Hello,

We build handling cells for die-casting foundries. We want our own six-axis industrial robot arm with a gripper for our catalogue, about 1,000 a year. It takes a casting out of the press by its biscuit and lays it in the trim press.

The tool face must carry 20 kg, gripper included. Castings weigh up to 10 kg, with biscuits 95 mm across. The wrist centre must reach at least 1,500 mm from the vertical axis, and the first axis must cover a full turn. We need 165°/s on the first three axes, 335°/s on the fourth and fifth and 500°/s on the sixth, returning to a point within 0.2 mm. A casting must stay gripped if the air fails. A runaway on any of the first three axes must end on a mechanical stop without wrecking the arm.

Foundry air reaches 45 °C and carries release-agent mist, which must stay out of gears and electrics. Floors are hosed, so keep all electrics at least 250 mm up. The floor fixing must fit in a 600 mm circle. The whole machine, without its control cabinet, may weigh 400 kg.

Our cabinet gives three-phase 200 V at 2.8 kVA, and its leads end in two size 10B heavy-duty hoods. Air is 5 bar. The tool face follows ISO 9409-1-40-4-M6. Some customers will bolt the arm to frames they already have, with four M16 threads on a 335 mm square.

It should cost us no more than €14,000 to make. We have a general machine shop with large and small machines, sheet-metal work, welding, painting and assembly. We buy from foundries, die casters, forges, moulders, stampers, gear cutters, heat treaters and electronics assemblers.

Regards

**Design reasoning**

**A long arm with its weight far out**

Reach sets everything else. I put the shoulder 150 mm ahead of the vertical axis, make the lower arm 730 mm, and set the forearm 765 mm long and 140 mm above the elbow axis. Stretched, that gives 150 + 730 + √(765² + 140²) = 1,658 mm, against 1,500 asked.

The worst static case is the arm stretched level with 20 kg held 200 mm beyond the wrist centre. I estimate 35 kg for the lower arm, 37 kg for the elbow with its drives, and 18 kg for forearm and wrist. About the shoulder that is 9.81 × (35 × 0.365 + 37 × 0.73 + 18 × 1.23 + 20 × 1.695) ≈ 940 N m. About the elbow it is roughly 280 N m.

The elbow motor could sit at the shoulder and work through a parallel link. That takes 9 kg off the elbow and saves 9 × 9.81 × 0.73 = 64 N m, but adds a link with its bearings and limits how far the arm folds. I put the motor in the elbow and pay the 64 N m.

Next, the reducers. At 1,658 mm, 0.2 mm is only 25 seconds of arc. A planetary gearbox with 3 minutes of backlash would let the wrist wander 1.4 mm on the swivel, where no weight takes up the play. So the first three axes get cycloidal reducers, whose own bearings also carry the links, and the wrist gets strain wave gears.

- Shoulder: 18.6 N m × 111 × 0.8 = 1,650 N m from the motor. The reducer's 1,078 N m is the limit, and covers 940.
- Elbow: 8.3 × 121 × 0.8 = 800 N m. The reducer's 412 N m is the limit, and covers 280.
- Swivel: 8.3 × 99 × 0.8 ≈ 655 N m. It lifts nothing and only accelerates the arm.
- Roll: 1.27 × 1.5 × 50 × 0.7 ≈ 67 N m, against about 40 with the wrist bent square and loaded.
- Bend: about 40 N m, of which the load may take 39 and the wrist's own weight takes about 1. Twist: 21 N m, against 19.6.

At full speed the large motors turn at up to 27.5 × 121 = 3,330 rpm of their 4,000, and the small ones at up to 4,470 of 5,000. Swivel and elbow share one motor type, which helps the cost.

**Wires through turning joints**

Mist and a moving press are hard on outside cables, so the harness goes up the swivel axis through a hollow reducer. The motor therefore stands beside the axis and drives a 97-tooth wheel with a 35-tooth pinion. The wires lie loose over 430 mm there and 445 mm along the roll axis. The roll's 200° is then 449° per metre, close to the 466° that the encoder cable bears. At shoulder and elbow the harness runs in loops on the far side. Two 6 mm air hoses leave at the elbow, run through a bent guide tube and hang in a loop to the gripper.

Both wrist motors lie crosswise in the forearm and drive by toothed belts; a mitre pair turns the twist. Motors at the joint itself would make the wrist long and heavy. Motors behind the elbow would need concentric shafts where the wires now pass. The price is that bending also turns the twist input, which the controller must correct.

**Iron below, aluminium above**

Base and head are grey iron and the lower arm is ductile iron. The lower arm is only 70 mm deep over its box section, and aluminium, at well under half the stiffness, would need over twice the second moment of area. From the elbow outward every kilogram loads the shoulder, so housing, forearm and wrist body are A356.

At 1,000 a year and €14,000 I choose sand castings. Cores make the hollow shapes in one piece, where die casting would need dear dies and split housings. Castings carry at least 1.2° of draft on outer walls left as cast, and 3 mm of stock on machined faces. Flat covers and sheet brackets are laser-cut, shafts are turned and ground, and four identical pulleys serve both belts.

The pedestal is a 355.6 mm tube welded between two plates. It lifts the base 300 mm off the wet floor. Its foot is 500 mm across, with eight M16 anchors on a 450 mm circle. The shoulder's peak of 2,695 N m pulls the worst-placed one by about 4 × 2,695 / (8 × 0.45) = 3 kN.

**Holding a biscuit**

A 50 mm piston at 5 bar gives 980 N and lifts a wedge by 18 mm. Slanted slots in the wedge draw each jaw in by 12 mm. Without friction each jaw would get 980 × 18/24 = 735 N; greased, I estimate 430 N. Two opposed 33 mm cylinders would give the same, but need two sets of seals and don't keep the jaws centred. Between the floors of their hooks the fingers stand 108 mm apart open and 84 mm closed. A pilot-operated check valve on the gripper locks the cylinder when the air fails.

**What stops a runaway**

A fixed stop on the swivel would cost about 13° of the turn, because striker and stop both have width. So the striker pushes a slider 26 mm either way, and the stop comes at about ±182°. The mild-steel striker is the fuse. I estimate that it bends at 24 kN, and it is changed from outside. On shoulder and elbow, edges of the lower arm land flat on urethane blocks.

**Assembly and service**

The swivel reducer is bolted to the base, the head is lowered over it, and eleven M10 screws go in from below. Shoulder reducer, lower arm and elbow follow. The roll unit, tool flange, bevel cartridge and gripper are built on the bench. Then the harness is laid in split clamps, and the covers close. Pedestal, gripper and hose guide come last. Each grease room has a nipple and an outlet. The connector plate comes 150 mm off with everything plugged in, so the encoder battery can be changed.

**Against the brief**

- Payload 20 kg: not shown. It must stay within 39 N m about the bend axis, so its centre may lie 199 mm from that axis, and within 19.6 N m about the twist axis, so 100 mm from that one. With the wrist's own weight that takes all of the bend's rated torque and 93% of the twist's, on estimated efficiencies, and servo motors are usually rated at 40 °C. The stronger wrist drives below must leave a margin here too, and the motor's heating at 45 °C is to be tested.
- Castings of 10 kg: missed unless the casting's centre lies within about 50 mm of the grip, as casting and gripper already take about 34 of the 39 N m. Bend and twist both need stronger motors and reducers, sized for the buyer's furthest casting centre, in a heavier wrist. The shoulder, with 1,078 − 940 = 138 N m to spare on estimated masses, and the roll must then be checked again. Until then one that hangs further from its biscuit must be lighter.
- Biscuit 95 mm: met, between 84 and 108, but it must enter from the side, as the open hooks' outer tips are only 86 mm apart, and be under 36 mm thick; the buyer's thickest is to be asked. At rest 10 kg needs a friction of 98 / (2 × 430) = 0.11. Hold in motion and on thick biscuits is to be tested.
- Reach: met, 1,658 mm. Full turn: met, ±180°.
- Speeds: motor rpm and ratios allow them all. Lifting the full load stretched at 165°/s takes 940 × 2.88 / 0.8 = 3.4 kW, above the shoulder motor's 2.9 kW rating and the supply's 2.8 kVA, so that lift misses its speed: may it run slower, or can the buyer's cabinet give more? With more, the motor must still bear 3.4 kW for the half second that a quarter turn takes, which is to be checked. Other speeds under load are to be tested. Repeatability: to be tested.
- Grip without air: missed. The check valve shuts the air in, but leakage decides how long it holds. A spring under the piston must therefore keep the jaws closed; its force is to be worked out, and the gripper grows. Air opens the jaws with 0.5 × π/4 × (50² − 14²) ≈ 905 N, so the spring must stay below that, and whether it then holds 10 kg is to be tested. Wedge and jaws must bear it on top of the air's 980 N.
- Runaway: to be tested on the swivel. Missed on the shoulder at full speed: I estimate 75 kN at a block, up to 0.255 m from that axis, so about 19 kN m tilt the swivel's bearing and the pedestal for a moment, and catalogues allow a hollow reducer of this size only about 5. Hydraulic buffers with a longer stroke must replace the shoulder's blocks, sized to keep that moment, with the arm's weight added, under 5 kN m. The turret lies close behind the blocks, so the buffers must stand out further, and each 10 mm costs 2° to 3° of range. Missed on the elbow when folded: forearm and head meet 2.3° to 4.8° after the block does, so a full-speed overrun can bring them together. The elbow must stop sooner by what its block gives at full speed, which is to be worked out, and folds less. The model below doesn't have the stronger wrist drives, the gripper's spring, the shoulder's buffers or the elbow's earlier stop yet, and can't be released without them.
- Mist: met except at the open motors and the user socket. Gears are behind lip seals and sealed bearings, and liquid gasket closes the fixed joints of every closed room that holds gears or wires. The elbow motor's end, 106 mm across in a 110 mm hole, would leave a gap of (110 − 106) / 2 = 2 mm into its drum, so a rubber ring in the drum's cover fills it. The valve box is open where its hoses pass, which also lets the exhaust out. The valve is therefore an IP65 one with potted coils, and sealant closes the grommet round its leads. Open drains would let mist in under the base's connectors and cables, so each of the five holds a breather drain plug. Swivel and shoulder motors stand in the open, and the elbow motor's end stands out of its drum, all without a specified protection class; these three motors and the elbow's user socket must be ordered to IP65 at least, like the valve.
- 45 °C: to be tested. The wrist bearing's bore is on average 0.035 mm under 52 mm and its ring 0.006 mm, so the seat is 0.029 mm tight, which keeps its grip to about 70 °C. The loosest P6 bore and ring leave 0.026 − 0.013 = 0.013 mm, gone near 45 °C, so they must be paired by size or glued.
- Electrics 250 mm up: met with the arm parked up, as the base stands at 300; reaching down to the floor takes a wrist motor below 250. So does the shoulder's forward end with the elbow's motor, whose axis sinks to 300 + 505 − 730 × cos 25° ≈ 143 mm. So the controller gets a floor limit that bars both: no motor, plug or lead on the arm may sink below 250 mm. A customer's own frame must lift the base's electrics to 250 mm too. Floor fixing: met, 500 mm of 600.
- Mass: met. I budgeted 315 kg, but the pedestal alone comes to about 52 kg, so I expect nearer 340 of the 400 allowed.
- Supply: 200 V and both hoods fit; whether the buyer's contacts match the sockets' inserts is to be asked. The full lift at full speed doesn't stay within 2.8 kVA; whether a working cycle does is to be tested.
- Tool face: met, four M6 on a 40 mm circle, with a 25 mm recess and a 6 mm dowel hole. 335 mm square: met, four 18 mm holes for M16.
- €14,000: not costed. Bought units, castings and shop hours must be added up before release, with the changes above. Sand castings, the shared motor and the common pulleys serve it.

One more trade-off: the lower arm passes the far lifting eye with 2.5 mm to spare. That eye needs a picked shim to hold its ring parallel to the arm, and a replacement must be shimmed afresh. As the arm would strike a loose one, the far eye must be unscrewed after every lift, before the arm runs; the shim then only guards against an eye left in.

design.py (build123d, millimetres) builds the pieces and their assembly, and ends with product, the parts list, where each made piece names the folder of its shop programs. Its other words: bodies: what moves as one, the first standing still; joins: how the copies of a body hold; joints: a tree, each at 0 in the pose drawn; stops: copies that meet at the end of a range; loops: pins that close a linkage; couples: gears, screws, belts and cables; followers: pushed along until they touch; order: each copy with the way it comes from, and how far; show: about six seconds of the product at work; stands: false if it is held, hung or bolted down; mounted: what a wall, door or bench holds; along: threaded on before the wire is fixed; pushed: stays until it is moved on; yearly: how many are made in a year; spec: the ratings, loads, sizes and flows of such a product; drives: what moves each axis; tools: tool points with their payload; harnesses: wires and cables with their ends, holds and runs, cut to length. Part 1 of 5:

FILE: design.py
import functools
import math
from collections import namedtuple

from build123d import *


# ================================================================ Axes
# In each link's own frame the arm reaches toward -x, and the large motors look toward -y.
PEDESTAL_HEIGHT = 300
SHOULDER_AHEAD, SHOULDER_HEIGHT = 150, 505
LOWER_ARM_LENGTH, ELBOW_OFFSET, FOREARM_LENGTH, FLANGE_REACH = 730, 140, 765, 105
GRIPPER_REACH = 235
SWIVEL_ANGLE, SHOULDER_ANGLE, ELBOW_ANGLE, BEND_ANGLE = 38, 36, -53, 17

BASE = Pos(0, 0, PEDESTAL_HEIGHT)
HEAD = BASE * Rot(0, 0, SWIVEL_ANGLE)
LOWER = HEAD * Pos(-SHOULDER_AHEAD, 0, SHOULDER_HEIGHT) * Rot(0, SHOULDER_ANGLE, 0)
ELBOW = LOWER * Pos(0, 0, LOWER_ARM_LENGTH) * Rot(0, ELBOW_ANGLE, 0)
FORE = ELBOW * Pos(-FOREARM_LENGTH, 0, ELBOW_OFFSET)
WRIST = FORE * Rot(0, BEND_ANGLE, 0)
HAND = WRIST * Pos(-GRIPPER_REACH, 0, 0)

# ================================================================ Shop sizes
DRAFT = 1.2  # degrees, from the parting of every casting
STOCK = 3  # on the machined faces of castings
FIT = 0.04  # clearance of a spigot, off the shaft
PRESS = 0.07  # interference between two turned pieces: twice IT8
RACE = 0.012  # mean interference of the bearing ring that turns under its load: k5 on a shaft, N6 in a bore
SLIP = 0.02  # mean play of the other ring: H7 in a bore, g6 on a shaft
SNUG = 0.01  # mean play of a pilot that centres a strain wave gear: JS6 on h6
NIP = 0.15  # a clamping face stands off by this much, so that its screws load the ring
LIP = 0.3  # how far a seal's lip is spread by its shaft
LEAD_IN = 0.5
EDGE_BREAK = 0.5  # on cut edges that a hand meets, where the piece is too large to be tumbled
SLOT_ROOM = 2  # a dowel's slot is this much longer than the pin is thick
SHEET = 2
DRILL_POINT = 140
PITCH = {3: 0.5, 4: 0.7, 5: 0.8, 6: 1.0, 8: 1.25, 10: 1.5, 12: 1.75, 16: 2.0}
CLEAR = {3: 3.4, 4: 4.5, 5: 5.5, 6: 6.6, 8: 9, 10: 11, 12: 13.5, 16: 18}
CAP_HEAD = {3: 5.5, 4: 7, 5: 8.5, 6: 10, 8: 13, 10: 16, 12: 18, 16: 24}
HEX_KEY = {3: 2.5, 4: 3, 5: 4, 6: 5, 8: 6, 10: 8, 12: 10, 16: 14}
WAYS = {"+X": (1, 0, 0), "-X": (-1, 0, 0), "+Y": (0, 1, 0), "-Y": (0, -1, 0), "+Z": (0, 0, 1), "-Z": (0, 0, -1)}
CUT, KEEP = Mode.SUBTRACT, Mode.INTERSECT
Bolts = namedtuple("Bolts", "circle count d start", defaults=(0,))


# ================================================================ Sketches and features
def facing(way, x=0, y=0, z=0):
    """A place on a face that looks that way."""
    return Plane((x, y, z), x_dir=WAYS["+Y" if "X" in way else "+X"], z_dir=WAYS[way]).location


def up(z):
    return Pos(0, 0, z)


def down(z):
    return facing("-Z", z=z)


def polar(r, angle):
    return r * math.cos(math.radians(angle)), r * math.sin(math.radians(angle))


def ring(place, bolts):
    return [place * Pos(*polar(bolts.circle / 2, bolts.start + 360 * k / bolts.count)) for k in range(bolts.count)]


def grid(place, w, h):
    """Four places on a rectangle, or two on a line."""
    return [place * Pos(u, v) for u in sorted({-w / 2, w / 2}) for v in sorted({-h / 2, h / 2})]


def disc(d, u=0, v=0):
    return Face(Wire.make_circle(d / 2, Plane((u, v, 0))))


def closed(arcs):
    """The face inside arcs (start, middle, end) and corners (one point), joined by straight lines."""
    edges = []
    for this, following in zip(arcs, arcs[1:] + arcs[:1]):
        if len(this) == 3:
            edges.append(Edge.make_three_point_arc(*this))
        if (this[-1] - following[0]).length > 1e-6:
            edges.append(Edge.make_line(this[-1], following[0]))
    face = Face(Wire(edges))
    return face if face.normal_at().Z > 0 else closed([a[::-1] for a in arcs[::-1]])


def outline(*corners):
    """A polygon of corners (u, v) or (u, v, radius)."""
    points, arcs = [Vector(*c[:2]) for c in corners], []
    for k, (corner, p) in enumerate(zip(corners, points)):
        if len(corner) == 2 or not corner[2]:
            arcs.append([p])
            continue
        a, b = (points[k - 1] - p).normalized(), (points[(k + 1) % len(points)] - p).normalized()
        half, r = math.acos(a.dot(b)) / 2, corner[2]
        arcs.append([p + a * (r / math.tan(half)), p + (a + b).normalized() * (r / math.sin(half) - r), p + b * (r / math.tan(half))])
    return closed(arcs)


def span(u0, u1, v0, v1, r=0):
    return outline((u0, v0, r), (u1, v0, r), (u1, v1, r), (u0, v1, r))


def rect(w, h, r=0):
    return span(-w / 2, w / 2, -h / 2, h / 2, r)


def hexagon(flats):
    return outline(*[polar(flats / math.sqrt(3), 60 * k) for k in range(6)])


def wrap(*circles):
    """The outline of a band laid anticlockwise round circles (u, v, radius); a negative radius is a hollow."""
    pairs = zip(circles, circles[1:] + circles[:1])
    normals = [math.degrees(math.atan2(b[1] - a[1], b[0] - a[0]) - math.acos((a[2] - b[2]) / math.dist(a[:2], b[:2]))) for a, b in pairs]
    arcs = []
    for k, (u, v, r) in enumerate(circles):
        turn = (normals[k] - normals[k - 1]) % 360 - 360 * (r < 0)
        arcs.append([Vector(u, v) + Vector(*polar(r, normals[k - 1] + turn * f)) for f in (0, 0.5, 1)])
    return closed(arcs)


def prism(face, z0, z1):
    """A sketch in (x, y), from z0 to z1."""
    return Solid.extrude(up(z0) * face, (0, 0, z1 - z0))


def prism_y(face, y0, y1):
    """A sketch in (x, z), from y0 to y1."""
    return Solid.extrude(facing("-Y", y=y0) * face, (0, y1 - y0, 0))


def prism_x(face, x0, x1):
    """A sketch in (y, z), from x0 to x1."""
    return Solid.extrude(facing("+X", x=x0) * face, (x1 - x0, 0, 0))


def drafted(face, z0, z1, edge=0, taper=DRAFT):
    """A sketch in (x, y) that narrows from z0 to z1, with its far edge rounded."""
    solid = Solid.extrude_taper(face, (0, 0, abs(z1 - z0)), taper)
    if edge:
        solid = solid.fillet(edge, solid.faces().sort_by(Axis.Z)[-1].edges())
    return up(z0) * (solid if z1 > z0 else solid.mirror(Plane.XY))


def drafted_y(face, y0, y1, edge=0, taper=DRAFT):
    """The same for a sketch in (x, z)."""
    return facing("-Y") * drafted(face, -y0, -y1, edge, taper)


def parted(face, near, far, edge=0, parting=0):
    """A sketch in (x, z), drafted both ways from the parting plane."""
    return drafted_y(face, parting, near, edge).fuse(drafted_y(face, parting, far, edge))


def behind(solid, point, normal, inset=0):
    """What lies behind a plane."""
    return solid.split(Plane(point, z_dir=normal).offset(-inset), Keep.BOTTOM)


def faceted(sides, edge, wall=0):
    """A body behind planes (point, normal) with all edges rounded; with a wall, the room inside it."""
    solid = prism(rect(900, 900), -450, 450)
    for point, normal in sides:
        solid = behind(solid, point, normal, edge)
    return solid.offset_3d([], edge - wall, kind=Kind.ARC)


class Turned(namedtuple("Turned", "start outside inside edge", defaults=((), LEAD_IN))):
    """A stepped round piece along z: from start, each (diameter, end) outside and inside. Outer corners are chamfered."""

    @property
    def end(self):
        return self.outside[-1][1]

    def side(self, steps):
        starts = [self.start] + [end for _, end in steps]
        return [(d / 2, z) for (d, end), start in zip(steps, starts) for z in (start, end)]

    def profile(self):
        corners = self.side(self.outside) + self.side(self.inside or [(0, self.end)])[::-1]
        points = []
        for k, corner in enumerate(corners):
            p = Vector(*corner)
            a, b = Vector(*corners[k - 1]) - p, Vector(*corners[(k + 1) % len(corners)]) - p
            size = min(self.edge, 0.4 * a.length, 0.4 * b.length)
            points += [p + a.normalized() * size, p + b.normalized() * size] if size and p.X and b.cross(a).Z > 0 else [p]
        return [(round(p.X, 4), round(p.Y, 4)) for p in points]

    def solid(self):
        return revolved(*self.profile())


def revolved(*corners):
    """Corners (r, z) or (r, z, radius), turned about z."""
    return Solid.revolve(facing("-Y") * outline(*corners), 360, Axis.Z)


class Holes(namedtuple("Holes", "name places d depth kind sink through above fine", defaults=("drill", None, True, 0, None))):
    """Drilled, reamed or tapped holes. sink: a counterbore's (diameter, depth); above: metal over the place; fine: a pitch that isn't coarse."""

    @property
    def pitch(self):
        return self.fine or PITCH[self.d]

    @property
    def drill(self):
        return round(self.d - self.pitch, 1) if self.kind == "tap" else self.d - 0.2 * (self.kind == "ream")

    @property
    def drill_depth(self):
        return self.depth + (2.5 * self.pitch if self.kind == "tap" else 1.0 * (self.kind == "ream"))

    @property
    def heads(self):
        return [place * up(-self.sink[1] if self.sink else 0) for place in self.places]

    def solids(self):
        r, core = self.d / 2, self.drill / 2
        mouth = [(self.sink[0] / 2, self.above), (self.sink[0] / 2, -self.sink[1]), (r, -self.sink[1])] if self.sink else [(r, self.above)]
        tip = (0, -self.drill_depth - core / math.tan(math.radians(DRILL_POINT / 2)))
        end = [(0, -self.depth)] if self.through else [tip] if self.kind == "drill" else [(core, -self.depth), (core, -self.drill_depth), tip]
        hole = revolved((0, self.above), *mouth, (r, -self.depth), *end)
        return [place * hole for place in self.places]


def tapped(name, places, d, depth, through=False, sink=None, above=0, fine=None):
    return Holes(name, places, d, depth, "tap", sink, through, above, fine)


def cleared(name, places, d, depth, sunk=None, above=0):
    """Clearance holes for screws of size d; sunk: the depth of a counterbore for the head."""
    return Holes(name, places, CLEAR[d], depth, "drill", None if sunk is None else (math.ceil(CAP_HEAD[d] + 1), sunk), True, above)


class Seat(namedtuple("Seat", "name place d depth fit cored", defaults=(False, False))):
    """A round recess whose floor lies at the place. fit: finished to H7, with a lead-in; cored: cast in, less the stock."""

    def solids(self):
        r = self.d / 2
        mouth = [(r, self.depth - LEAD_IN), (r + LEAD_IN, self.depth)] if self.fit else [(r, self.depth)]
        return [self.place * revolved((0, 0), (r, 0), *mouth, (0, self.depth))]


class Undercut(namedtuple("Undercut", "name place d width mouth")):
    """A closed groove in a bore: its lower flank lies at the place, and the cutter comes in through the mouth's diameter."""

    def solids(self):
        return [self.place * prism(disc(self.d), 0, self.width)]


class Groove(namedtuple("Groove", "root middle width")):
    """A groove round a turned piece."""

    def solid(self):
        return prism(disc(2 * self.root) - disc(self.root), self.middle - self.width / 2, self.middle + self.width / 2)


class Pocket(namedtuple("Pocket", "name place w h r depth")):
    """A milled pocket or slot whose floor lies at the place."""

    def solids(self):
        return [self.place * prism(rect(self.w, self.h, self.r), 0, self.depth)]


class Slot(Pocket):
    """A pocket whose flanks are finished to fit a pin."""


def dowel_slot(mouth, d, depth):
    """It holds its pin across, and leaves it room along x"""
    return Slot("dowel's slot", mouth * up(-depth), d + SLOT_ROOM, d + SLIP, (d + SLIP) / 2, depth)


def in_line(place, other=Location()):
    """The place, turned so that its x lies on the line from the other."""
    way = place.position - other.position
    return place * Rot(0, 0, math.degrees(math.atan2(way.Y, way.X)))


class Rim(namedtuple("Rim", "name place d hollow", defaults=(False,))):
    """The broken edge of a round face that lies at the place, or of a hollow's mouth there."""

    @property
    def face(self):
        return disc(self.d)

    def solids(self):
        r, inward = self.d / 2, EDGE_BREAK if self.hollow else -EDGE_BREAK
        return [self.place * revolved((r + 2 * inward, EDGE_BREAK), (r - inward, EDGE_BREAK), (r - inward, -2 * EDGE_BREAK))]


class Flat(namedtuple("Flat", "name place w h depth")):
    """A face milled in passes along w, which run out at both ends."""

    def solids(self):
        return [self.place * prism(rect(self.w, self.h), 0, self.depth)]


class Dowels(namedtuple("Dowels", "places d length")):
    """Pins that clock a joint: each lies half below its place and half above"""

    def holes(self, frame=Location(), side=up):
        return Holes("dowel", [frame * p * side(0) for p in self.places], self.d, self.length / 2 + 0.5, "ream", through=False)

    def slot(self, frame=Location(), side=up):
        """For a single pin beside a pilot: the slot points at the axis, so that the pilot alone centres the joint."""
        return dowel_slot(frame * in_line(self.places[0]) * side(0), self.d, self.length / 2 + 0.5)

    def pins(self, frame):
        return [frame * p * up(-self.length / 2) for p in self.places]

    def second(self, frame):
        """The place of a pair's diamond pin, whose room lies toward the round one."""
        return frame * in_line(self.places[1], self.places[0]) * up(-self.length / 2)


def zero_mark(place, length=10, depth=1.5):
    """A groove along x. Two of them line up across a joint at its zero: that finds the motor's turn, and its encoder gives the rest"""
    return Pocket("zero mark", place * up(-depth), length, 3, 1.5, depth)


def machine(cuts):
    """Takes machined features off the part that is being built."""
    if cuts:
        add([solid for cut in cuts for solid in cut.solids()], mode=CUT)


def machined(blank, cuts=()):
    with BuildPart() as piece:
        add(blank)
        machine(cuts)
    return piece.part


Gear = namedtuple("Gear", "module teeth start end backlash", defaults=(0.08,))


def flank(module, teeth, backlash, r):
    """Half the angle that a 20 degree involute tooth takes at radius r."""
    pitch, pressure = module * teeth / 2, math.radians(20)
    roll = math.acos(min(1, pitch * math.cos(pressure) / r))
    return math.degrees((math.pi * module / 2 - backlash) / (2 * pitch) + math.tan(pressure) - pressure - math.tan(roll) + roll)


def tip_diameter(gear):
    return gear.module * (gear.teeth + 2)


def tooth_gaps(gear):
    """The gaps of a spur gear that has a tooth on +x."""
    pitch = gear.module * gear.teeth / 2
    radii = [pitch + gear.module * h for h in (-1.25, -0.9, 0, 1.1)]
    left, right = ([Vector(*polar(r, s * (180 / gear.teeth - flank(gear.module, gear.teeth, gear.backlash, r)))) for r in radii] for s in (1, -1))
    gap = prism(closed([right[:1], right[1:], left[:0:-1], left[:1]]), gear.start, gear.end)
    return [Rot(0, 0, 360 * (k + 0.5) / gear.teeth) * gap for k in range(gear.teeth)]


# ================================================================ Bought units
# Servo motors: the flange's face on z = 0, the shaft along +z, the sockets toward +y.
Motor = namedtuple("Motor", "frame corners flange pilot bolts body waist stator brake encoder shaft key")
LARGE_MOTOR = Motor(180, 230, 18, (114.3, 3.2), Bolts(200, 4, 12, 45), 166, 178, 112, (140, 142), (110, 178), (35, 55), (10, 8, 40))
MIDDLE_MOTOR = Motor(130, 165, 12, (110, 5), Bolts(145, 4, 8, 45), 122, 129, 84, (116, 122), (106, 162), (19, 40), (6, 6, 28))
ROLL_MOTOR = Motor(60, 80, 7, (50, 3), Bolts(70, 4, 4, 45), 58, 62, 76, (58, 106), (58, 128), (14, 30), (5, 5, 10))
WRIST_MOTOR = ROLL_MOTOR._replace(stator=54, brake=(58, 82), encoder=(58, 104))
SMALL_MOTORS, SHAFT_SHOULDER = (ROLL_MOTOR, WRIST_MOTOR), (17, 4.5)
FLAT = 0.5  # depth of a driving flat
COUPLING = (23, 1, 7)  # thread of an M23 circular socket: diameter, pitch, length
KEY_ROOM = 0.3  # over a key, in the hub
KEY_PROUD = {3: 1.2, 5: 2, 6: 2.5, 8: 3}  # DIN 6885, by the key's height
Keyed = namedtuple("Keyed", "shaft key")


def sockets(motor):
    """The mouths of a motor's power and encoder sockets."""
    if motor not in SMALL_MOTORS:
        neck = 24 * (motor is LARGE_MOTOR)
        return facing("+Y", 0, motor.body / 2 + 4, 18 - motor.stator), facing("+Y", 0, motor.encoder[0] / 2 + neck, 8 + neck / 2 - motor.encoder[1])
    if motor is ROLL_MOTOR:
        return tuple(facing("+Y", x, motor.body / 2, 12 - motor.stator) for x in (-14, 14))
    return tuple(facing("+Y", x, motor.encoder[0] / 2, 6 - motor.encoder[1]) for x in (-12, 12))


def key_outline(motor):
    width, _, length = motor.key
    return span(-width / 2, width / 2, motor.shaft[1] - length - 2, motor.shaft[1] - 2, width / 2)


def key_top(motor):
    return motor.shaft[0] / 2 + KEY_PROUD[motor.key[1]]


def keyseat(keyed):
    width, height, length = keyed.key
    return Pocket("keyseat", facing("+X", key_top(keyed) - height, 0, key_outline(keyed).center().Y), width, length, width / 2, height)


def make_key(motor):
    return machined(Rot(0, 0, -90) * prism_y(key_outline(motor), key_top(motor) - motor.key[1], key_top(motor)))


def make_stator(motor):
    with BuildPart() as stator:
        extrude(rect(motor.frame, motor.frame), -motor.flange)
        extrude(disc(motor.corners), -motor.flange, mode=KEEP)
        extrude(disc(motor.pilot[0] - FIT), motor.pilot[1])
        add(prism(rect(motor.body, motor.body), -motor.stator, -motor.flange) & Turned(-motor.stator, [(motor.waist, 0)], edge=3).solid())
        for mouth in sockets(motor) if motor is ROLL_MOTOR else ():
            extrude(mouth * rect(13, 10, 1), -8)
        if motor in SMALL_MOTORS:
            add(prism(disc(SHAFT_SHOULDER[0] + 0.1), -motor.flange, motor.pilot[1]), mode=CUT)
        else:  # power socket and cooling ribs
            extrude(sockets(motor)[0] * rect(36, 30, 3), -8)
            extrude(sockets(motor)[0] * disc(COUPLING[0]), COUPLING[2])
            add([prism(Pos(s * motor.body / 2, 8 * k) * rect(6, 3), -motor.stator, -motor.flange - 6) for s in (-1, 1) for k in range(-3, 4)], mode=CUT)
        add(prism(disc(motor.frame / 2 + 1), 8 - motor.stator, -motor.flange), mode=CUT)
        add(prism(disc(motor.shaft[0] + 0.1), -motor.stator, motor.pilot[1]), mode=CUT)
        machine([cleared("flange", ring(up(0), motor.bolts), motor.bolts.d, motor.flange)])
    return stator.part


def shaft_thread(motor):
    return tapped("shaft end", [up(motor.shaft[1])], *{35: (8, 16), 19: (6, 16), 14: (5, 10)}[motor.shaft[0]])


def make_rotor(motor):
    d, length = motor.shaft
    with BuildPart() as rotor:  # code disc, brake disc, magnets and shaft
        add(Turned(-motor.brake[1] - 8, [(motor.frame * 0.4, -motor.brake[1] - 6), (d, -motor.stator - 8), (motor.frame * 0.6, -motor.stator - 3), (d, 10 - motor.stator),
                                         (motor.frame / 2, -motor.flange - 2), *[SHAFT_SHOULDER] * (motor in SMALL_MOTORS), (d, length)]).solid())
        machine([keyseat(motor), shaft_thread(motor)])
    return rotor.part


def make_brake(motor):
    d, end = motor.brake
    with BuildPart() as brake:
        add(Turned(-end, [(d, -motor.stator)], [(motor.shaft[0] + 0.1, -motor.stator - 8.3), (motor.frame * 0.6 + 2, -motor.stator)], 1).solid())
    return brake.part


def make_encoder(motor):
    d, end = motor.encoder
    with BuildPart() as encoder:
        add(Turned(-end, [(d, -motor.brake[1])], edge=2).solid())
        add(prism(disc(motor.frame * 0.4 + 6), -motor.brake[1] - 11, -motor.brake[1]), mode=CUT)
        for mouth in sockets(motor)[1:] if motor not in SMALL_MOTORS else sockets(motor) if motor is WRIST_MOTOR else ():
            extrude(*((mouth * disc(30), -30) if motor is LARGE_MOTOR else (mouth * (disc(11) if motor is MIDDLE_MOTOR else rect(14, 10, 1)), -10)))
        if motor is LARGE_MOTOR:
            extrude(sockets(motor)[1] * disc(COUPLING[0]), COUPLING[2])
    return encoder.part


PLUG_RISE, PLUG_LENGTH = 22, 62


def make_angled_plug():
    """M23 plug: on its socket at z = 0, the cable leaves along +x."""
    with BuildPart() as plug:
        add(revolved((0, COUPLING[2]), (COUPLING[0] / 2, COUPLING[2]), (COUPLING[0] / 2, 0), (15, 0), (15, 9), (13, 9), (13, PLUG_RISE + 15, 10), (0, PLUG_RISE + 15)))
        add(facing("+X", z=PLUG_RISE) * Turned(0, [(23, 24), (29, 38), (22, 48), (26, PLUG_LENGTH)], edge=1).solid())
    return plug.part


# Two-stage cycloidal reducers with their own main bearings: the case's flange lies on z = 0, the output looks along +z.
# The outer sizes of all motors and reducers are estimates for units of their class
# Liquid gasket seals the fixed faces of each grease room and of every closed room that holds wires, side covers included; it isn't drawn
Reducer = namedtuple("Reducer", "flange thick barrel below above carrier face bore case_bolts carrier_bolts")
SWIVEL_REDUCER = Reducer(262, 22, 222, 22, 43, 196, 48, 92, Bolts(243, 14, 10, 90), Bolts(178, 12, 10))
SHOULDER_REDUCER = Reducer(244, 20, 190, 22, 36, 166, 43, 28, Bolts(220, 12, 10, 15), Bolts(136, 12, 12))
ELBOW_REDUCER = Reducer(190, 18, 160, 18, 34, 136, 41, 32, Bolts(175, 16, 8), Bolts(108, 8, 10))


def seal_lead_in(d):
    """What a 25 degree cone takes off a shaft that ends at z = 0, so that a lip slides onto it."""
    return revolved((d / 2 - 1, 0), (d / 2 + 1, -4.3), (d / 2 + 1, 0))


def carrier_dowel(reducer):
    bolts = reducer.carrier_bolts
    return Dowels([Pos(*polar(bolts.circle / 2, 180 - 180 / bolts.count))], 8, 20)


def case_holes(reducer):
    return cleared("case", ring(up(reducer.thick), reducer.case_bolts), reducer.case_bolts.d, reducer.thick)


def make_reducer_case(reducer):
    steps = [(reducer.barrel - FIT, 0), (reducer.flange, reducer.thick), (reducer.barrel, reducer.above)]
    with BuildPart() as case:
        add(Turned(-reducer.below, steps, [(reducer.carrier + 0.1, reducer.above)]).solid())
        add(up(reducer.above) * seal_lead_in(reducer.barrel), mode=CUT)
        machine([case_holes(reducer)])
    return case.part


def carrier_threads(reducer):
    return tapped("output", ring(up(reducer.face), reducer.carrier_bolts), reducer.carrier_bolts.d, 22)


def make_reducer_carrier(reducer):
    return machined(Turned(-reducer.below, [(reducer.carrier - FIT, reducer.face)], [(reducer.bore, reducer.face)]).solid(),
                    [carrier_threads(reducer), carrier_dowel(reducer).holes(up(reducer.face))])


SHOULDER_INPUT = Turned(8, [(50, 62), (26, 92)], [(35, 55), (CLEAR[8], 92)])
ELBOW_INPUT = Turned(7, [(30, 46), (24, 62)], [(19, 40), (CLEAR[6], 62)])


def keyway(motor, z0, z1):
    return prism(span(0, key_top(motor) + KEY_ROOM, -motor.key[0] / 2, motor.key[0] / 2), z0, z1)


def make_input_gear(shape, motor):
    with BuildPart() as gear:
        add(shape.solid())
        add(keyway(motor, shape.start, motor.shaft[1]), mode=CUT)
    return gear.part


BEARINGS = {"6803": (17, 26, 5), "6902": (15, 28, 7), "6003": (17, 35, 10), "6808": (40, 52, 7), "6810": (50, 65, 7), "RB3510": (35, 60, 10)}


def ball_track(size, play=0):
    """The inner ring's outside. The balls that run in its groove are drawn as part of the outer ring"""
    bore, outside, width = BEARINGS[size]
    r = bore / 2 + 0.16 * (outside - bore) + play
    return [(r, 0.3), (r, 0.35 * width), (r - 0.1 * width, width / 2), (r, 0.65 * width), (r, width - 0.3)]


def make_inner_ring(size):
    bore, _, width = BEARINGS[size]
    track = ball_track(size)
    return machined(revolved((bore / 2, 0, 0.3), (track[0][0] - 0.3, 0), *track, (track[0][0] - 0.3, width), (bore / 2, width, 0.3)))


def make_outer_ring(size):
    bore, outside, width = BEARINGS[size]
    lip = outside / 2 - 0.16 * (outside - bore)
    return machined(revolved((lip, 0.3), (lip, 0), (outside / 2, 0, 0.3), (outside / 2, width, 0.3), (lip, width), (lip, width - 0.3), *ball_track(size, 0.03)[::-1]))


def make_lip_seal(bore, outside, width):
    r, big = bore / 2, outside / 2
    return machined(revolved((r + 1, 0), (big, 0, 0.4), (big, width), (big - 1.2, width), (big - 1.2, 1.5), (r + 2, 1.5), (r + 2, width - 0.5), (r - LIP, width - 0.5), (r - LIP, width - 1.5)))


def make_rod_seal(bore, outside, width):
    """A U-cup: its heel lies on z = 0, and the air spreads its two lips."""
    r, big = bore / 2, outside / 2
    return machined(revolved((r + 0.1, 0), (big, 0), (big, width), (big - 0.8, width), ((r + big) / 2, width / 2), (r + 0.6, width), (r - LIP, width - 0.3), (r + 0.1, width / 2)))


Circlip = namedtuple("Circlip", "bore thick groove width back lug eye", defaults=(0, 0))  # the groove's diameter and width, then the ring's radial sizes


def make_snap_ring(size):
    """Series SB: it has no lugs that could rub on a thin bearing's inner ring."""
    with BuildPart() as snap_ring:
        extrude(disc(size.groove) - disc(size.groove - 2 * size.back), size.thick)
        extrude(span(0, size.groove, -4, 4), size.thick, mode=CUT)
    return snap_ring.part


def make_circlip(size):
    """DIN 472"""
    r = size.groove / 2
    ends = [Rot(0, 0, s * 14) for s in (-1, 1)]
    with BuildPart() as circlip:
        extrude(disc(size.groove) - disc(size.groove - 1.5 * size.back, size.back / 4), size.thick)
        for end in ends:
            extrude(end * span(r - size.lug, r + 2, -size.eye, size.eye, 1.5) & disc(size.groove - 1), size.thick)
            extrude(end * disc(size.eye, r - 0.6 * size.lug), size.thick, mode=CUT)
        gap = polar(r, 14)[1] - size.eye
        extrude(span(0, r + 1, -gap, gap), size.thick, mode=CUT)
    return circlip.part


def circlip_groove(place, size):
    return Undercut("circlip groove", place, size.groove, size.width, size.bore)


def make_o_ring(bore, cord):
    with BuildPart() as o_ring:
        Torus((bore + cord) / 2, cord / 2)
    return o_ring.part


ENCODER_CABLE, HOSE_DIAMETER = 4.3, 6
LEAD_GROMMET, HOSE_GROMMET, HOSE_BORES = (ENCODER_CABLE, 14, 8), (24, 13), grid(up(0), 0, 12)


def make_grommet(bore, hole, length):
    """A split rubber bush: its collar lies on z = 0."""
    return machined(Turned(-length, [(hole, 0), (hole + 6, 3)], [(bore, 3)] if bore else (), 1).solid())


def make_hose_grommet():
    """It closes round each of the two hoses."""
    return machined(make_grommet(0, *HOSE_GROMMET), [Holes("hoses", HOSE_BORES, HOSE_DIAMETER, HOSE_GROMMET[1], above=3)])


@functools.cache
def make_screw(standard, d, length):
    shank = [(0, -length), (0.4 * d, -length), (d / 2, 0.1 * d - length), (d / 2, 0)]
    head = {"ISO4762": [(CAP_HEAD[d] / 2, 0), (CAP_HEAD[d] / 2, 0.9 * d), (CAP_HEAD[d] / 2 - 0.1 * d, d), (0, d)],
            "ISO7380": [(0.95 * d, 0), (0.95 * d, 0.08 * d), (0.86 * d, 0.22 * d), (0.42 * d, 0.55 * d), (0, 0.55 * d)],
            "ISO4026": [(0, 0)]}[standard]
    with BuildPart() as screw:
        add(revolved(*shank, *head))
        extrude(up(head[-1][1]) * hexagon(HEX_KEY[d] if standard == "ISO4762" else d / 2), -0.45 * d, mode=CUT)
    return screw.part


def make_dowel(d, length):
    return machined(Turned(0, [(d, length)], edge=d / 10).solid())


DIAMOND_LAND = 1.5
DIAMOND_SHANK = 0.016  # mean oversize of a shank ground to p6, which is never loose in H7


def make_diamond_pin(d, length):
    """Its upper half is the round shank. The lower half bears on two lands, toward +y and -y, and has room along x."""
    half = [(DIAMOND_LAND / 2, -d / 2), (0.4 * d, 0), (DIAMOND_LAND / 2, d / 2)]
    with BuildPart() as pin:
        add(Turned(0, [(d + DIAMOND_SHANK, length)], edge=d / 10).solid())
        extrude(disc(2 * d) - (disc(d - FIT) & outline(*half, *[(-u, -v) for u, v in half])), length / 2, mode=CUT)
    return pin.part


NIPPLE_THREAD = 5


def make_grease_nipple():
    with BuildPart() as nipple:
        add(revolved((0, -NIPPLE_THREAD), (3, -NIPPLE_THREAD), (3, 3), (2, 5), (3.2, 7, 1), (2, 9), (0, 9)))
        extrude(hexagon(8), 3)
    return nipple.part


def grease_port(place, depth, bore=3, spot_face=(12, 0)):
    return [tapped("grease port", [place], 6, 8, sink=spot_face, above=5), Holes("grease way", [place], bore, depth)]


CLAMP_HEIGHT, CLAMP_SCREWS = 32, 36
MAIN_BUNDLE, ARM_BUNDLE = 20, 17


def make_cable_clamp(bore, threads=False):
    """Half a block clamp with its rubber liner: it stands on z = 0, and the bundle runs along y."""
    with BuildPart() as clamp:
        add(prism_y(span(-24, 24, 0, CLAMP_HEIGHT / 2, 1), -9, 9))
        add(facing("+Y", 0, -9, CLAMP_HEIGHT / 2) * revolved((0, 0), (bore / 2 + 2, 0), (bore / 2, 3), (bore / 2, 15), (bore / 2 + 2, 18), (0, 18)), mode=CUT)
        machine([CLAMP_THREADS if threads else CLAMP_HOLES])
    return clamp.part


CLAMP_HOLES = cleared("screws", grid(up(CLAMP_HEIGHT), CLAMP_SCREWS, 0), 5, CLAMP_HEIGHT)
CLAMP_THREADS = tapped("screws", grid(up(CLAMP_HEIGHT / 2), CLAMP_SCREWS, 0), 5, CLAMP_HEIGHT / 2, True)
CLAMP_CAP = down(CLAMP_HEIGHT)


def clamp_seat(place, depth, through=True):
    return [Pocket("cable clamp seat", place, 54, 24, 7, 5), tapped("cable clamp", grid(place, CLAMP_SCREWS, 0), 5, depth, through)]


# ================================================================ Pedestal and base
BASE_SIDE, BASE_PLATE, BASE_HOLE_PITCH = 375, 26, 335
PEDESTAL_SIDE, PEDESTAL_STOCK, PEDESTAL_PLATE = 425, 20, 18.5  # the top is faced after welding
PEDESTAL_TUBE, PEDESTAL_WALL, PEDESTAL_TUBE_LENGTH = 355.6, 8, PEDESTAL_HEIGHT - PEDESTAL_PLATE - PEDESTAL_STOCK
FOOT_DIAMETER, ANCHORS = 500, Bolts(450, 8, 16, 22.5)
PEDESTAL_OPENING, WEEP_SLOT = 310, 10  # the slot lets out what drains from the base
PEDESTAL_OUTLINE, FOOT_RIM = rect(PEDESTAL_SIDE, PEDESTAL_SIDE, 6), Rim("rim", up(PEDESTAL_STOCK), FOOT_DIAMETER)
BASE_DOWELS = Dowels([Pos(s * 100, s * BASE_HOLE_PITCH / 2) for s in (-1, 1)], 12, 22)
PEDESTAL_CUTS = [Flat("seat of the base", up(PEDESTAL_PLATE), PEDESTAL_SIDE + 2, PEDESTAL_SIDE + 2, PEDESTAL_STOCK - PEDESTAL_PLATE), BASE_DOWELS.holes(up(PEDESTAL_PLATE))]
PEDESTAL_THREADS = tapped("base bolts", grid(up(PEDESTAL_PLATE), BASE_HOLE_PITCH, BASE_HOLE_PITCH), 16, PEDESTAL_PLATE, through=True)


def pedestal_plate_blank():
    return prism(PEDESTAL_OUTLINE - disc(PEDESTAL_OPENING), 0, PEDESTAL_STOCK)


def make_pedestal_plate():
    with BuildPart() as plate:
        add(pedestal_plate_blank())
        machine([*PEDESTAL_CUTS, PEDESTAL_THREADS])
        chamfer([edge for k in (0, -1) for edge in plate.faces().sort_by(Axis.Z)[k].outer_wire().edges()], EDGE_BREAK)
    return plate.part


def make_pedestal_tube():
    with BuildPart() as tube:
        extrude(disc(PEDESTAL_TUBE) - disc(PEDESTAL_TUBE - 2 * PEDESTAL_WALL), PEDESTAL_TUBE_LENGTH)
        extrude(span(0, PEDESTAL_TUBE, -WEEP_SLOT / 2, WEEP_SLOT / 2), 2 * WEEP_SLOT, mode=CUT)
    return tube.part


ANCHOR_HOLES = cleared("anchors", ring(up(PEDESTAL_STOCK), ANCHORS), ANCHORS.d, PEDESTAL_STOCK)


def pedestal_foot_blank():
    return prism(disc(FOOT_DIAMETER) - disc(PEDESTAL_OPENING), 0, PEDESTAL_STOCK)


def make_pedestal_foot():
    return machined(pedestal_foot_blank(), [FOOT_RIM, ANCHOR_HOLES])


BASE_PARTING, BASE_DRUM, DRUM_TOP, TURRET_TOP = 10, 362, 172, 243
BOX_WIDTH, BOX_TOP, BOX_END = 200, 138, 316
BASE_OUTSIDE = [(0, 20), (BASE_DRUM / 2 + 5, 20), (BASE_DRUM / 2 + 5, BASE_PLATE), (BASE_DRUM / 2 + 1, BASE_PLATE + 4, 6), (BASE_DRUM / 2 - 2, DRUM_TOP, 8), (138, DRUM_TOP, 8),
                (136, TURRET_TOP + STOCK), (0, TURRET_TOP + STOCK)]
BASE_OPENING = 236
BASE_ROOM = [(0, -STOCK), (BASE_OPENING / 2, -STOCK), (BASE_OPENING / 2, BASE_PLATE, 5), (169, BASE_PLATE, 8), (167, DRUM_TOP - 12, 8), (123, DRUM_TOP - 12, 14), (123, 190, 10),
             (101, 204), (101, 224), (0, 224)]
BOX_ROOM = (-86, 86, BASE_PLATE, 124, 10)
SWIVEL_GEARBOX = up(TURRET_TOP)
PANEL = facing("+X", BOX_END, 0, 75)
PANEL_SIZE, PANEL_THICKNESS, PANEL_SCREW_PITCH = (204, 128), 4, (186, 112)
VALVE_BOX = Pos(290, -18, BOX_TOP)
VALVE_BOX_SCREWS = grid(up(0), 0, 140)
VALVE, VALVE_SCREW_PITCH = Pos(6, 0, SHEET), 30
COIL_WIRE_HOLE = Pos(-10, 56)
HOSE_ENTRY = Pos(212, -18, BOX_TOP - 1)
BASE_CLAMP, BOX_WALL = facing("-Y", 182, BOX_ROOM[1], 62) * Rot(0, 0, 90), 12  # on the far wall of the box, screwed from outside
DOG = facing("-X", 5 - BASE_DRUM / 2, 0, 156) * Rot(0, 0, 180)  # its y points up
DOG_SIZE, DOG_SCREWS = (96, 38, 22), [Pos(u, -9.5) for u in (-26, 0, 26)]
CARRIER_SEAL, DRAIN_GALLERY = (195, 215, 7), SWIVEL_GEARBOX * up(-SWIVEL_REDUCER.below - 3)  # they close the swivel's grease room below
SWIVEL_DRAIN = facing("-X", -135, 0, 222)
BASE_BOLTS = Holes("floor bolts", grid(up(BASE_PLATE - 1), BASE_HOLE_PITCH, BASE_HOLE_PITCH), CLEAR[16], BASE_PLATE - 1, sink=(32, 0), above=2)
BASE_CLAMP_SCREWS = cleared("cable clamp", grid(BASE_CLAMP * down(-BOX_WALL), CLAMP_SCREWS, 0), 5, BOX_WALL, 0, above=2)
BASE_PINS = Holes("locating holes", grid(up(BASE_PLATE), 260, BASE_HOLE_PITCH), 10, BASE_PLATE + STOCK)
CONNECTOR_FACE = Flat("connector face", PANEL, 214, 140, STOCK + 2)
EARTH, EARTH_LUG = facing("+X", 268, 72, 38), 1  # the base's own earth, on a rib in the connector box
BASE_COVER, BASE_COVER_DIAMETER, BASE_COVER_BOLTS = down(6), 266, Bolts(252, 4, 5, 45)
BREATHER_PLUG = (0, 10, 4)  # in every drain of the base: it lets water out, and keeps mist from the connectors and cables
BOX_DRAIN = Holes("drain", [facing("-Z", 286, 0, BASE_PARTING)], BREATHER_PLUG[1], BASE_PLATE - BASE_PARTING + 1)  # in the floor of the connector box
BASE_CUTS = [
    Flat("underside", down(0), BASE_SIDE + 4, BASE_SIDE + 4, STOCK), BASE_DOWELS.holes(side=down), BASE_CLAMP_SCREWS,
    Seat("cover recess", BASE_COVER, BASE_COVER_DIAMETER + 2, 6), tapped("cover", ring(BASE_COVER, BASE_COVER_BOLTS), 5, 10),
    Flat("reducer face", SWIVEL_GEARBOX, 280, 280, STOCK),
    Seat("reducer seat", DRAIN_GALLERY, SWIVEL_REDUCER.barrel, TURRET_TOP - DRAIN_GALLERY.position.Z, True, True),
    Seat("carrier seal", DRAIN_GALLERY * up(-CARRIER_SEAL[2]), *CARRIER_SEAL[1:], True, True),
    tapped("grease outlet", [SWIVEL_DRAIN], 8, 13, sink=(17, 0), above=3), Holes("grease way", [SWIVEL_DRAIN], 6, 25),
    tapped("reducer", ring(SWIVEL_GEARBOX, SWIVEL_REDUCER.case_bolts), 10, 21), BASE_BOLTS,
    Flat("valve box pad", Pos(290, 0, BOX_TOP) * Rot(0, 0, 90), 214, 64, 6),
    tapped("valve box", [VALVE_BOX * p for p in VALVE_BOX_SCREWS], 5, 9),
    tapped("valve", grid(VALVE_BOX * VALVE * up(-SHEET), 0, VALVE_SCREW_PITCH), 3, 7),
    Holes("coil wires", [VALVE_BOX * COIL_WIRE_HOLE], LEAD_GROMMET[1], 15), Holes("hose entry", [HOSE_ENTRY], 24, 14, sink=(32, 0), above=2),
    tapped("connector plate", grid(PANEL, *PANEL_SCREW_PITCH), 5, 10), tapped("earth", [EARTH], 5, 11),
    Flat("dog seat", DOG, DOG_SIZE[0], DOG_SIZE[1] + 2, 5), tapped("dog", [DOG * p for p in DOG_SCREWS], 8, 16)]


@functools.cache
def base_skin():
    with BuildPart() as skin:
        for end, edge in ((BASE_PLATE, 3), (-STOCK, 0)):
            add(drafted(rect(BASE_SIDE, BASE_SIDE, 14), BASE_PARTING, end, edge))
        add(revolved(*BASE_OUTSIDE))
        add(drafted(span(100, BOX_END - 4, -BOX_WIDTH / 2, BOX_WIDTH / 2, 9), BASE_PARTING, BOX_TOP, 5))
        add(drafted(span(BOX_END - 16, BOX_END + STOCK + 1, -BOX_WIDTH / 2 - 5, BOX_WIDTH / 2 + 5, 4), BASE_PARTING, BOX_TOP + STOCK))
        add(drafted(span(262, BOX_END - 4, -90, 90, 5), BOX_TOP - 5, BOX_TOP + STOCK))
        add([drafted(disc(24, place.position.X, place.position.Y), -STOCK, 6, 2, 5) for place in BASE_PINS.places], mode=CUT)
    return skin.part


def base_casting():
    with BuildPart() as casting:
        add(base_skin())
        add(revolved(*BASE_ROOM), mode=CUT)
        add(prism_x(span(*BOX_ROOM), 100, BOX_END + 10), mode=CUT)
        add(EARTH * prism(span(-9, 20, -18, 9, 6), -20, 0))
        add(DOG * prism(span(-38, 38, -20, 8, 6), -24, -6))
    return casting.part


def make_base():
    return machined(base_casting(), [BASE_PINS, BOX_DRAIN, CONNECTOR_FACE, *BASE_CUTS])


BASE_COVER_HOLES = cleared("screws", ring(up(SHEET), BASE_COVER_BOLTS), 5, SHEET)
BASE_COVER_DRAINS = Holes("drains", grid(up(SHEET), 150, 150), BREATHER_PLUG[1], SHEET)  # at the lowest place of the base
BREATHER_PLUGS = [*[BASE_COVER * p for p in BASE_COVER_DRAINS.places], *BOX_DRAIN.places]


def make_base_cover():
    return machined(prism(disc(BASE_COVER_DIAMETER), 0, SHEET), [BASE_COVER_HOLES, BASE_COVER_DRAINS])


# The swivel's hard stop: a striker in the head's skirt pushes a slider to the end of its slot in the dog, 2 degrees past either end of the full turn.
SLIDER_WIDTH, SLIDER_STEM, SLIDER_TONGUE, SLIDER_FOOT, SLIDER_TOP, SLIDER_TRAVEL, SLIDER_PLAY = 20, 12, (17, 8), 1, 31, 26, 0.1
SLIDER_SLOT = SLIDER_WIDTH + 2 * SLIDER_TRAVEL
SLIDER_NOSE, SLIDER_ROOT = 1, 2  # radii
SLIDER_STEP = (SLIDER_FOOT + SLIDER_TONGUE[1], SLIDER_STEM - SLIDER_ROOT)
SLIDER_OUTLINE = [(SLIDER_FOOT, SLIDER_PLAY), (SLIDER_TOP, SLIDER_PLAY, SLIDER_NOSE), (SLIDER_TOP, SLIDER_STEP[1], SLIDER_NOSE), (*SLIDER_STEP, SLIDER_ROOT),
                  (SLIDER_STEP[0], SLIDER_TONGUE[0]), (SLIDER_FOOT, SLIDER_TONGUE[0])]
DOG_OUTLINE = rect(*DOG_SIZE[:2], 4)
DOG_CUTS = [cleared("screws", [up(DOG_SIZE[2]) * p for p in DOG_SCREWS], 8, DOG_SIZE[2], 10),
            Pocket("slot", Pos(0, SLIDER_FOOT + 13) * down(SLIDER_STEM + SLIDER_PLAY), SLIDER_SLOT, 26, 4, SLIDER_STEM + SLIDER_PLAY),
            Pocket("groove", Pos(0, SLIDER_FOOT + SLIDER_TONGUE[1] / 2) * down(SLIDER_TONGUE[0] + SLIDER_PLAY), SLIDER_SLOT + 8, SLIDER_TONGUE[1] + 2 * SLIDER_PLAY, 3.5,
                   SLIDER_TONGUE[0] + SLIDER_PLAY),
            zero_mark(Pos(0, DOG_SIZE[1] / 2 - 2, DOG_SIZE[2]) * Rot(0, 0, 90))]


def make_swivel_dog():
    return machined(prism(DOG_OUTLINE, 0, DOG_SIZE[2]), DOG_CUTS)


def make_stop_slider():
    return machined(prism_x(outline(*SLIDER_OUTLINE), -SLIDER_WIDTH / 2, SLIDER_WIDTH / 2))


# Connector plate: its inner face on z = 0, bedded in liquid gasket. Two Han 10B cut-outs.
CONNECTORS = [Pos(u, -6, PANEL_THICKNESS) for u in (-58, -6)]
CONNECTOR_CUT_OUT, CONNECTOR_SCREW_PITCH = (35, 66), (32, 83)
BOARD_SIZE, BOARD_THICKNESS, BOARD_HOLE_PITCH, BOARD_SPACER = (56, 44), 1.6, (48, 36), 8
BOARD_FEET = facing("-Z", 52, 21)
BOARD = BOARD_FEET * up(BOARD_SPACER)
BATTERY, BATTERY_SIZE = facing("-Z", 52, -26), (30, 36, 15)
STRAP_WIDTH, STRAP_THICKNESS, STRAP_SCREW_PITCH, STRAP_LENGTH, STRAP_TAB = 20, 1, 50, 60, (10, 8)
EARTH_BAR, EARTH_BAR_SIZE, EARTH_BAR_PITCH = facing("-Z", -32, -4), (9, 76, 9), 6
EARTH_BAR_HOLES = cleared("screws", grid(up(EARTH_BAR_SIZE[2]), 0, 66), 4, EARTH_BAR_SIZE[2])
PANEL_HOLES = cleared("screws", grid(up(PANEL_THICKNESS), *PANEL_SCREW_PITCH), 5, PANEL_THICKNESS)
PANEL_THREADS = [tapped("connectors", [p for c in CONNECTORS for p in grid(c * down(-PANEL_THICKNESS), *CONNECTOR_SCREW_PITCH)], 4, PANEL_THICKNESS, True),
                 tapped("battery strap", grid(BATTERY, STRAP_SCREW_PITCH, 0), 4, PANEL_THICKNESS, True),
                 tapped("earth bar", [EARTH_BAR * p * up(-EARTH_BAR_SIZE[2]) for p in EARTH_BAR_HOLES.places], 4, PANEL_THICKNESS, True),
                 tapped("board", grid(BOARD_FEET, *BOARD_HOLE_PITCH), 3, PANEL_THICKNESS, True)]


def connector_plate_blank():
    with BuildPart() as plate:
        extrude(rect(*PANEL_SIZE, 5), PANEL_THICKNESS)
        for place in CONNECTORS:
            extrude(place * rect(*CONNECTOR_CUT_OUT, 2), -PANEL_THICKNESS, mode=CUT)
        machine([PANEL_HOLES])
    return plate.part


def make_connector_plate():
    return machined(connector_plate_blank(), PANEL_THREADS)


SOCKET_FLANGE, SOCKET_HEIGHT, SOCKET_BACK, INSERT_SIZE = 4, 27, 8, (34, 64, 2)
SOCKET_HOLES = cleared("screws", grid(up(SOCKET_FLANGE), *CONNECTOR_SCREW_PITCH), 4, SOCKET_FLANGE)


def make_base_socket():
    with BuildPart() as socket:
        extrude(rect(43, 93, 4), SOCKET_FLANGE)
        extrude(rect(41, 73, 5), SOCKET_HEIGHT)
        add([prism_x(span(v - 5, v + 5, 8, SOCKET_HEIGHT - 1, 4), -24, 24) for v in (-22, 22)])  # latch levers
        extrude(rect(*INSERT_SIZE), SOCKET_HEIGHT - 4, mode=CUT)
        machine([SOCKET_HOLES])
    return socket.part


def make_socket_insert():
    return machined(prism(rect(*INSERT_SIZE), -SOCKET_BACK, SOCKET_HEIGHT - 4))


def make_earth_bar():
    return machined(prism(rect(*EARTH_BAR_SIZE[:2]), 0, EARTH_BAR_SIZE[2]), [EARTH_BAR_HOLES])


def make_cable_hood():
    with BuildPart() as hood:
        add(prism_x(outline((-36, 0), (36, 0), (36, 38, 14), (6, 58, 8), (-36, 58, 6)), -21, 21))
        fillet(hood.edges().group_by(Axis.X)[0] + hood.edges().group_by(Axis.X)[-1] - hood.edges().group_by(Axis.Z)[0], 4)
        add(Pos(0, -15) * Turned(56, [(32, 68), (36, 82)], [(0, 70), (20, 82)], 2).solid())
        add(Pos(0, -15) * prism(hexagon(38), 68, 77))
        extrude(rect(44, 74, 5), 4)
        add([prism_x(disc(6, v, 10), -24, 24) for v in (-22, 22)])  # latch pins
    return hood.part


def make_encoder_board():
    with BuildPart() as board:
        extrude(rect(*BOARD_SIZE), BOARD_THICKNESS)
        machine([Holes("screws", grid(up(BOARD_THICKNESS), *BOARD_HOLE_PITCH), 3.2, BOARD_THICKNESS)])
    return board.part


SPACER_THREAD = tapped("screw", [up(BOARD_SPACER)], 3, 6, True)


def make_board_spacer():
    with BuildPart() as spacer:
        extrude(hexagon(5.5), BOARD_SPACER)
        extrude(disc(3), -PANEL_THICKNESS)
        machine([SPACER_THREAD])
    return spacer.part


def make_battery():
    with BuildPart() as battery:
        extrude(rect(*BATTERY_SIZE[:2]), BATTERY_SIZE[2])
        fillet(battery.edges(), 3)
    return battery.part


STRAP_HOLES = cleared("screws", grid(up(STRAP_THICKNESS), STRAP_SCREW_PITCH, 0), 4, STRAP_THICKNESS)


def make_battery_strap():
    t, side, top, end = STRAP_THICKNESS, BATTERY_SIZE[0] / 2, BATTERY_SIZE[2], STRAP_LENGTH / 2
    half = [(side, top, t), (side, 0, 2 * t), (end, 0, 0), (end, t, 0), (side + t, t, t), (side + t, top + t, 2 * t)]
    with BuildPart() as strap:
        add(prism_y(outline(*half, *[(-u, v, r) for u, v, r in half[::-1]]), -STRAP_WIDTH / 2, STRAP_WIDTH / 2))
        add(down(top + t) * prism_x(channel(BATTERY_SIZE[1] + 2 * t, STRAP_TAB[1], STRAP_TAB[1], t), -STRAP_TAB[0] / 2, STRAP_TAB[0] / 2))
        machine([STRAP_HOLES])
    return strap.part

# Valve box: a tray with three tall sides, under a folded cover.
TRAY_WIDTH, TRAY_LENGTH, TRAY_HEIGHT, TRAY_LIP, TRAY_RELIEF = 54, 164, 74, 18, 5
VALVE_SIZE, VALVE_PORT_HEIGHT, VALVE_PORT_PITCH = (22, 84, 36), 26, 14
VALVE_HOLES = cleared("screws", grid(up(VALVE_SIZE[2]), 0, VALVE_SCREW_PITCH), 3, VALVE_SIZE[2], 3)
COVER_SCREW_HEIGHTS, COVER_SCREW_PITCH = {1: 12, -1: 64}, 120
CLINCH_NUT = Turned(-0.9, [(5.4, 0), (7.9, 2)], [(4, 2)], 0)
CLINCH_HOLES = Holes("clinch nuts", [p for way, s in (("+X", 1), ("-X", -1)) for p in grid(facing(way, s * TRAY_WIDTH / 2, 0, COVER_SCREW_HEIGHTS[s]), COVER_SCREW_PITCH, 0)],
                     CLINCH_NUT.outside[0][0], SHEET)
CLINCH_NUTS = [p * down(-SHEET) for p in CLINCH_HOLES.places]
VALVE_COVER_HOLES = cleared("screws", [p * up(SHEET) for p in CLINCH_HOLES.places], 4, SHEET)
TRAY_HOLES = [cleared("screws", [up(SHEET) * p for p in VALVE_BOX_SCREWS], 5, SHEET), cleared("valve", grid(VALVE, 0, VALVE_SCREW_PITCH), 3, SHEET),
              Holes("coil wires", [up(SHEET) * COIL_WIRE_HOLE], LEAD_GROMMET[1], SHEET)]
HOSE_WINDOW, HOSE_SILL = (32, 40), 16


def channel(width, left, right, t=SHEET):
    """The section of a sheet folded to a U that stands on v = 0."""
    a = width / 2
    return outline((-a, left), (-a, 0, 2 * t), (a, 0, 2 * t), (a, right), (a - t, right), (a - t, t, t), (t - a, t, t), (t - a, left))


def make_valve_tray():
    with BuildPart() as tray:
        add(prism_x(channel(TRAY_LENGTH, TRAY_HEIGHT, TRAY_HEIGHT), TRAY_RELIEF - TRAY_WIDTH / 2, TRAY_WIDTH / 2 - TRAY_RELIEF))
        add([prism_y(span(0.5 - TRAY_WIDTH / 2, TRAY_WIDTH / 2 - 0.5, TRAY_RELIEF + 1, TRAY_HEIGHT), s * (TRAY_LENGTH / 2 - SHEET), s * TRAY_LENGTH / 2) for s in (-1, 1)])
        add(prism_y(channel(TRAY_WIDTH, TRAY_HEIGHT - SHEET, TRAY_LIP), TRAY_RELIEF - TRAY_LENGTH / 2, TRAY_LENGTH / 2 - TRAY_RELIEF))
        add(prism_x(span(-HOSE_WINDOW[0] / 2, HOSE_WINDOW[0] / 2, HOSE_SILL, HOSE_WINDOW[1], 6), -TRAY_WIDTH, 0), mode=CUT)
        machine([*TRAY_HOLES, CLINCH_HOLES])
    return tray.part


VALVE_COVER_TOP, VALVE_COVER_LIP, VALVE_COVER_DEPTH = TRAY_HEIGHT + 3, 20, TRAY_HEIGHT


def make_valve_cover():
    with BuildPart() as cover:
        add(down(VALVE_COVER_TOP) * prism_y(channel(TRAY_WIDTH + 2 * SHEET, VALVE_COVER_LIP, VALVE_COVER_DEPTH), -TRAY_LENGTH / 2, TRAY_LENGTH / 2))
        add(prism_x(rect(HOSE_WINDOW[0], 2 * HOSE_WINDOW[1], 6), 0, TRAY_WIDTH), mode=CUT)
        machine([VALVE_COVER_HOLES])
    return cover.part


VALVE_OUTLETS = grid(facing("-X", -VALVE_SIZE[0] / 2 - 12, 0, VALVE_PORT_HEIGHT), VALVE_PORT_PITCH, 0)


def make_valve():
    with BuildPart() as valve:
        extrude(rect(VALVE_SIZE[0], 40, 1), VALVE_SIZE[2])
        add(prism(rect(18, VALVE_SIZE[1], 2), 4, VALVE_SIZE[2] - 4))  # the two coils
        for port in [*VALVE_OUTLETS, facing("+X", VALVE_SIZE[0] / 2 + 12, 0, VALVE_PORT_HEIGHT)]:
            extrude(port * disc(11), -12)
        machine([VALVE_HOLES])
    return valve.part


# ================================================================ Swivel drive
SWIVEL_WHEEL, SWIVEL_PINION = Gear(1.5, 97, 51, 63), Gear(1.5, 35, 26, 40)
SWIVEL_CENTRES = SWIVEL_WHEEL.module * (SWIVEL_WHEEL.teeth + SWIVEL_PINION.teeth) / 2
SWIVEL_MOTOR = facing("-Z", SWIVEL_CENTRES, 0, 333)
WHEEL_BOLTS, TUBE_BOLTS = Bolts(80, 6, 5), Bolts(64, 4, 4)
CARRIER_BOTTOM = -SWIVEL_REDUCER.below - 10  # the seal runs on what stands below the case
CARRIER_UNDERSIDE = down(CARRIER_BOTTOM)
THROUGH_BOLTS = cleared("through bolts", ring(CARRIER_UNDERSIDE, SWIVEL_REDUCER.carrier_bolts)[1:], 10, SWIVEL_REDUCER.face - CARRIER_BOTTOM)  # none under the pinion; sealant under each head
TUBE_THREADS = tapped("cable tube", ring(CARRIER_UNDERSIDE, TUBE_BOLTS), 4, 8)
CENTRE_GEAR = Turned(-6, [(90 - FIT, 53)], [(54, 53)])
CENTRE_GEAR_THREADS = tapped("wheel", ring(up(53), WHEEL_BOLTS), 5, 10)


def make_swivel_carrier():
    r = SWIVEL_REDUCER
    with BuildPart() as carrier:
        add(Turned(CARRIER_BOTTOM, [(CARRIER_SEAL[0], -r.below), (r.carrier - FIT, r.face)], [(50.1, CENTRE_GEAR.start - 0.1), (90.1, r.face)]).solid())
        add(CARRIER_UNDERSIDE * seal_lead_in(CARRIER_SEAL[0]), mode=CUT)
        machine([THROUGH_BOLTS, TUBE_THREADS, carrier_dowel(r).holes(up(r.face))])
    return carrier.part


def make_centre_gear():
    return machined(CENTRE_GEAR.solid(), [CENTRE_GEAR_THREADS])
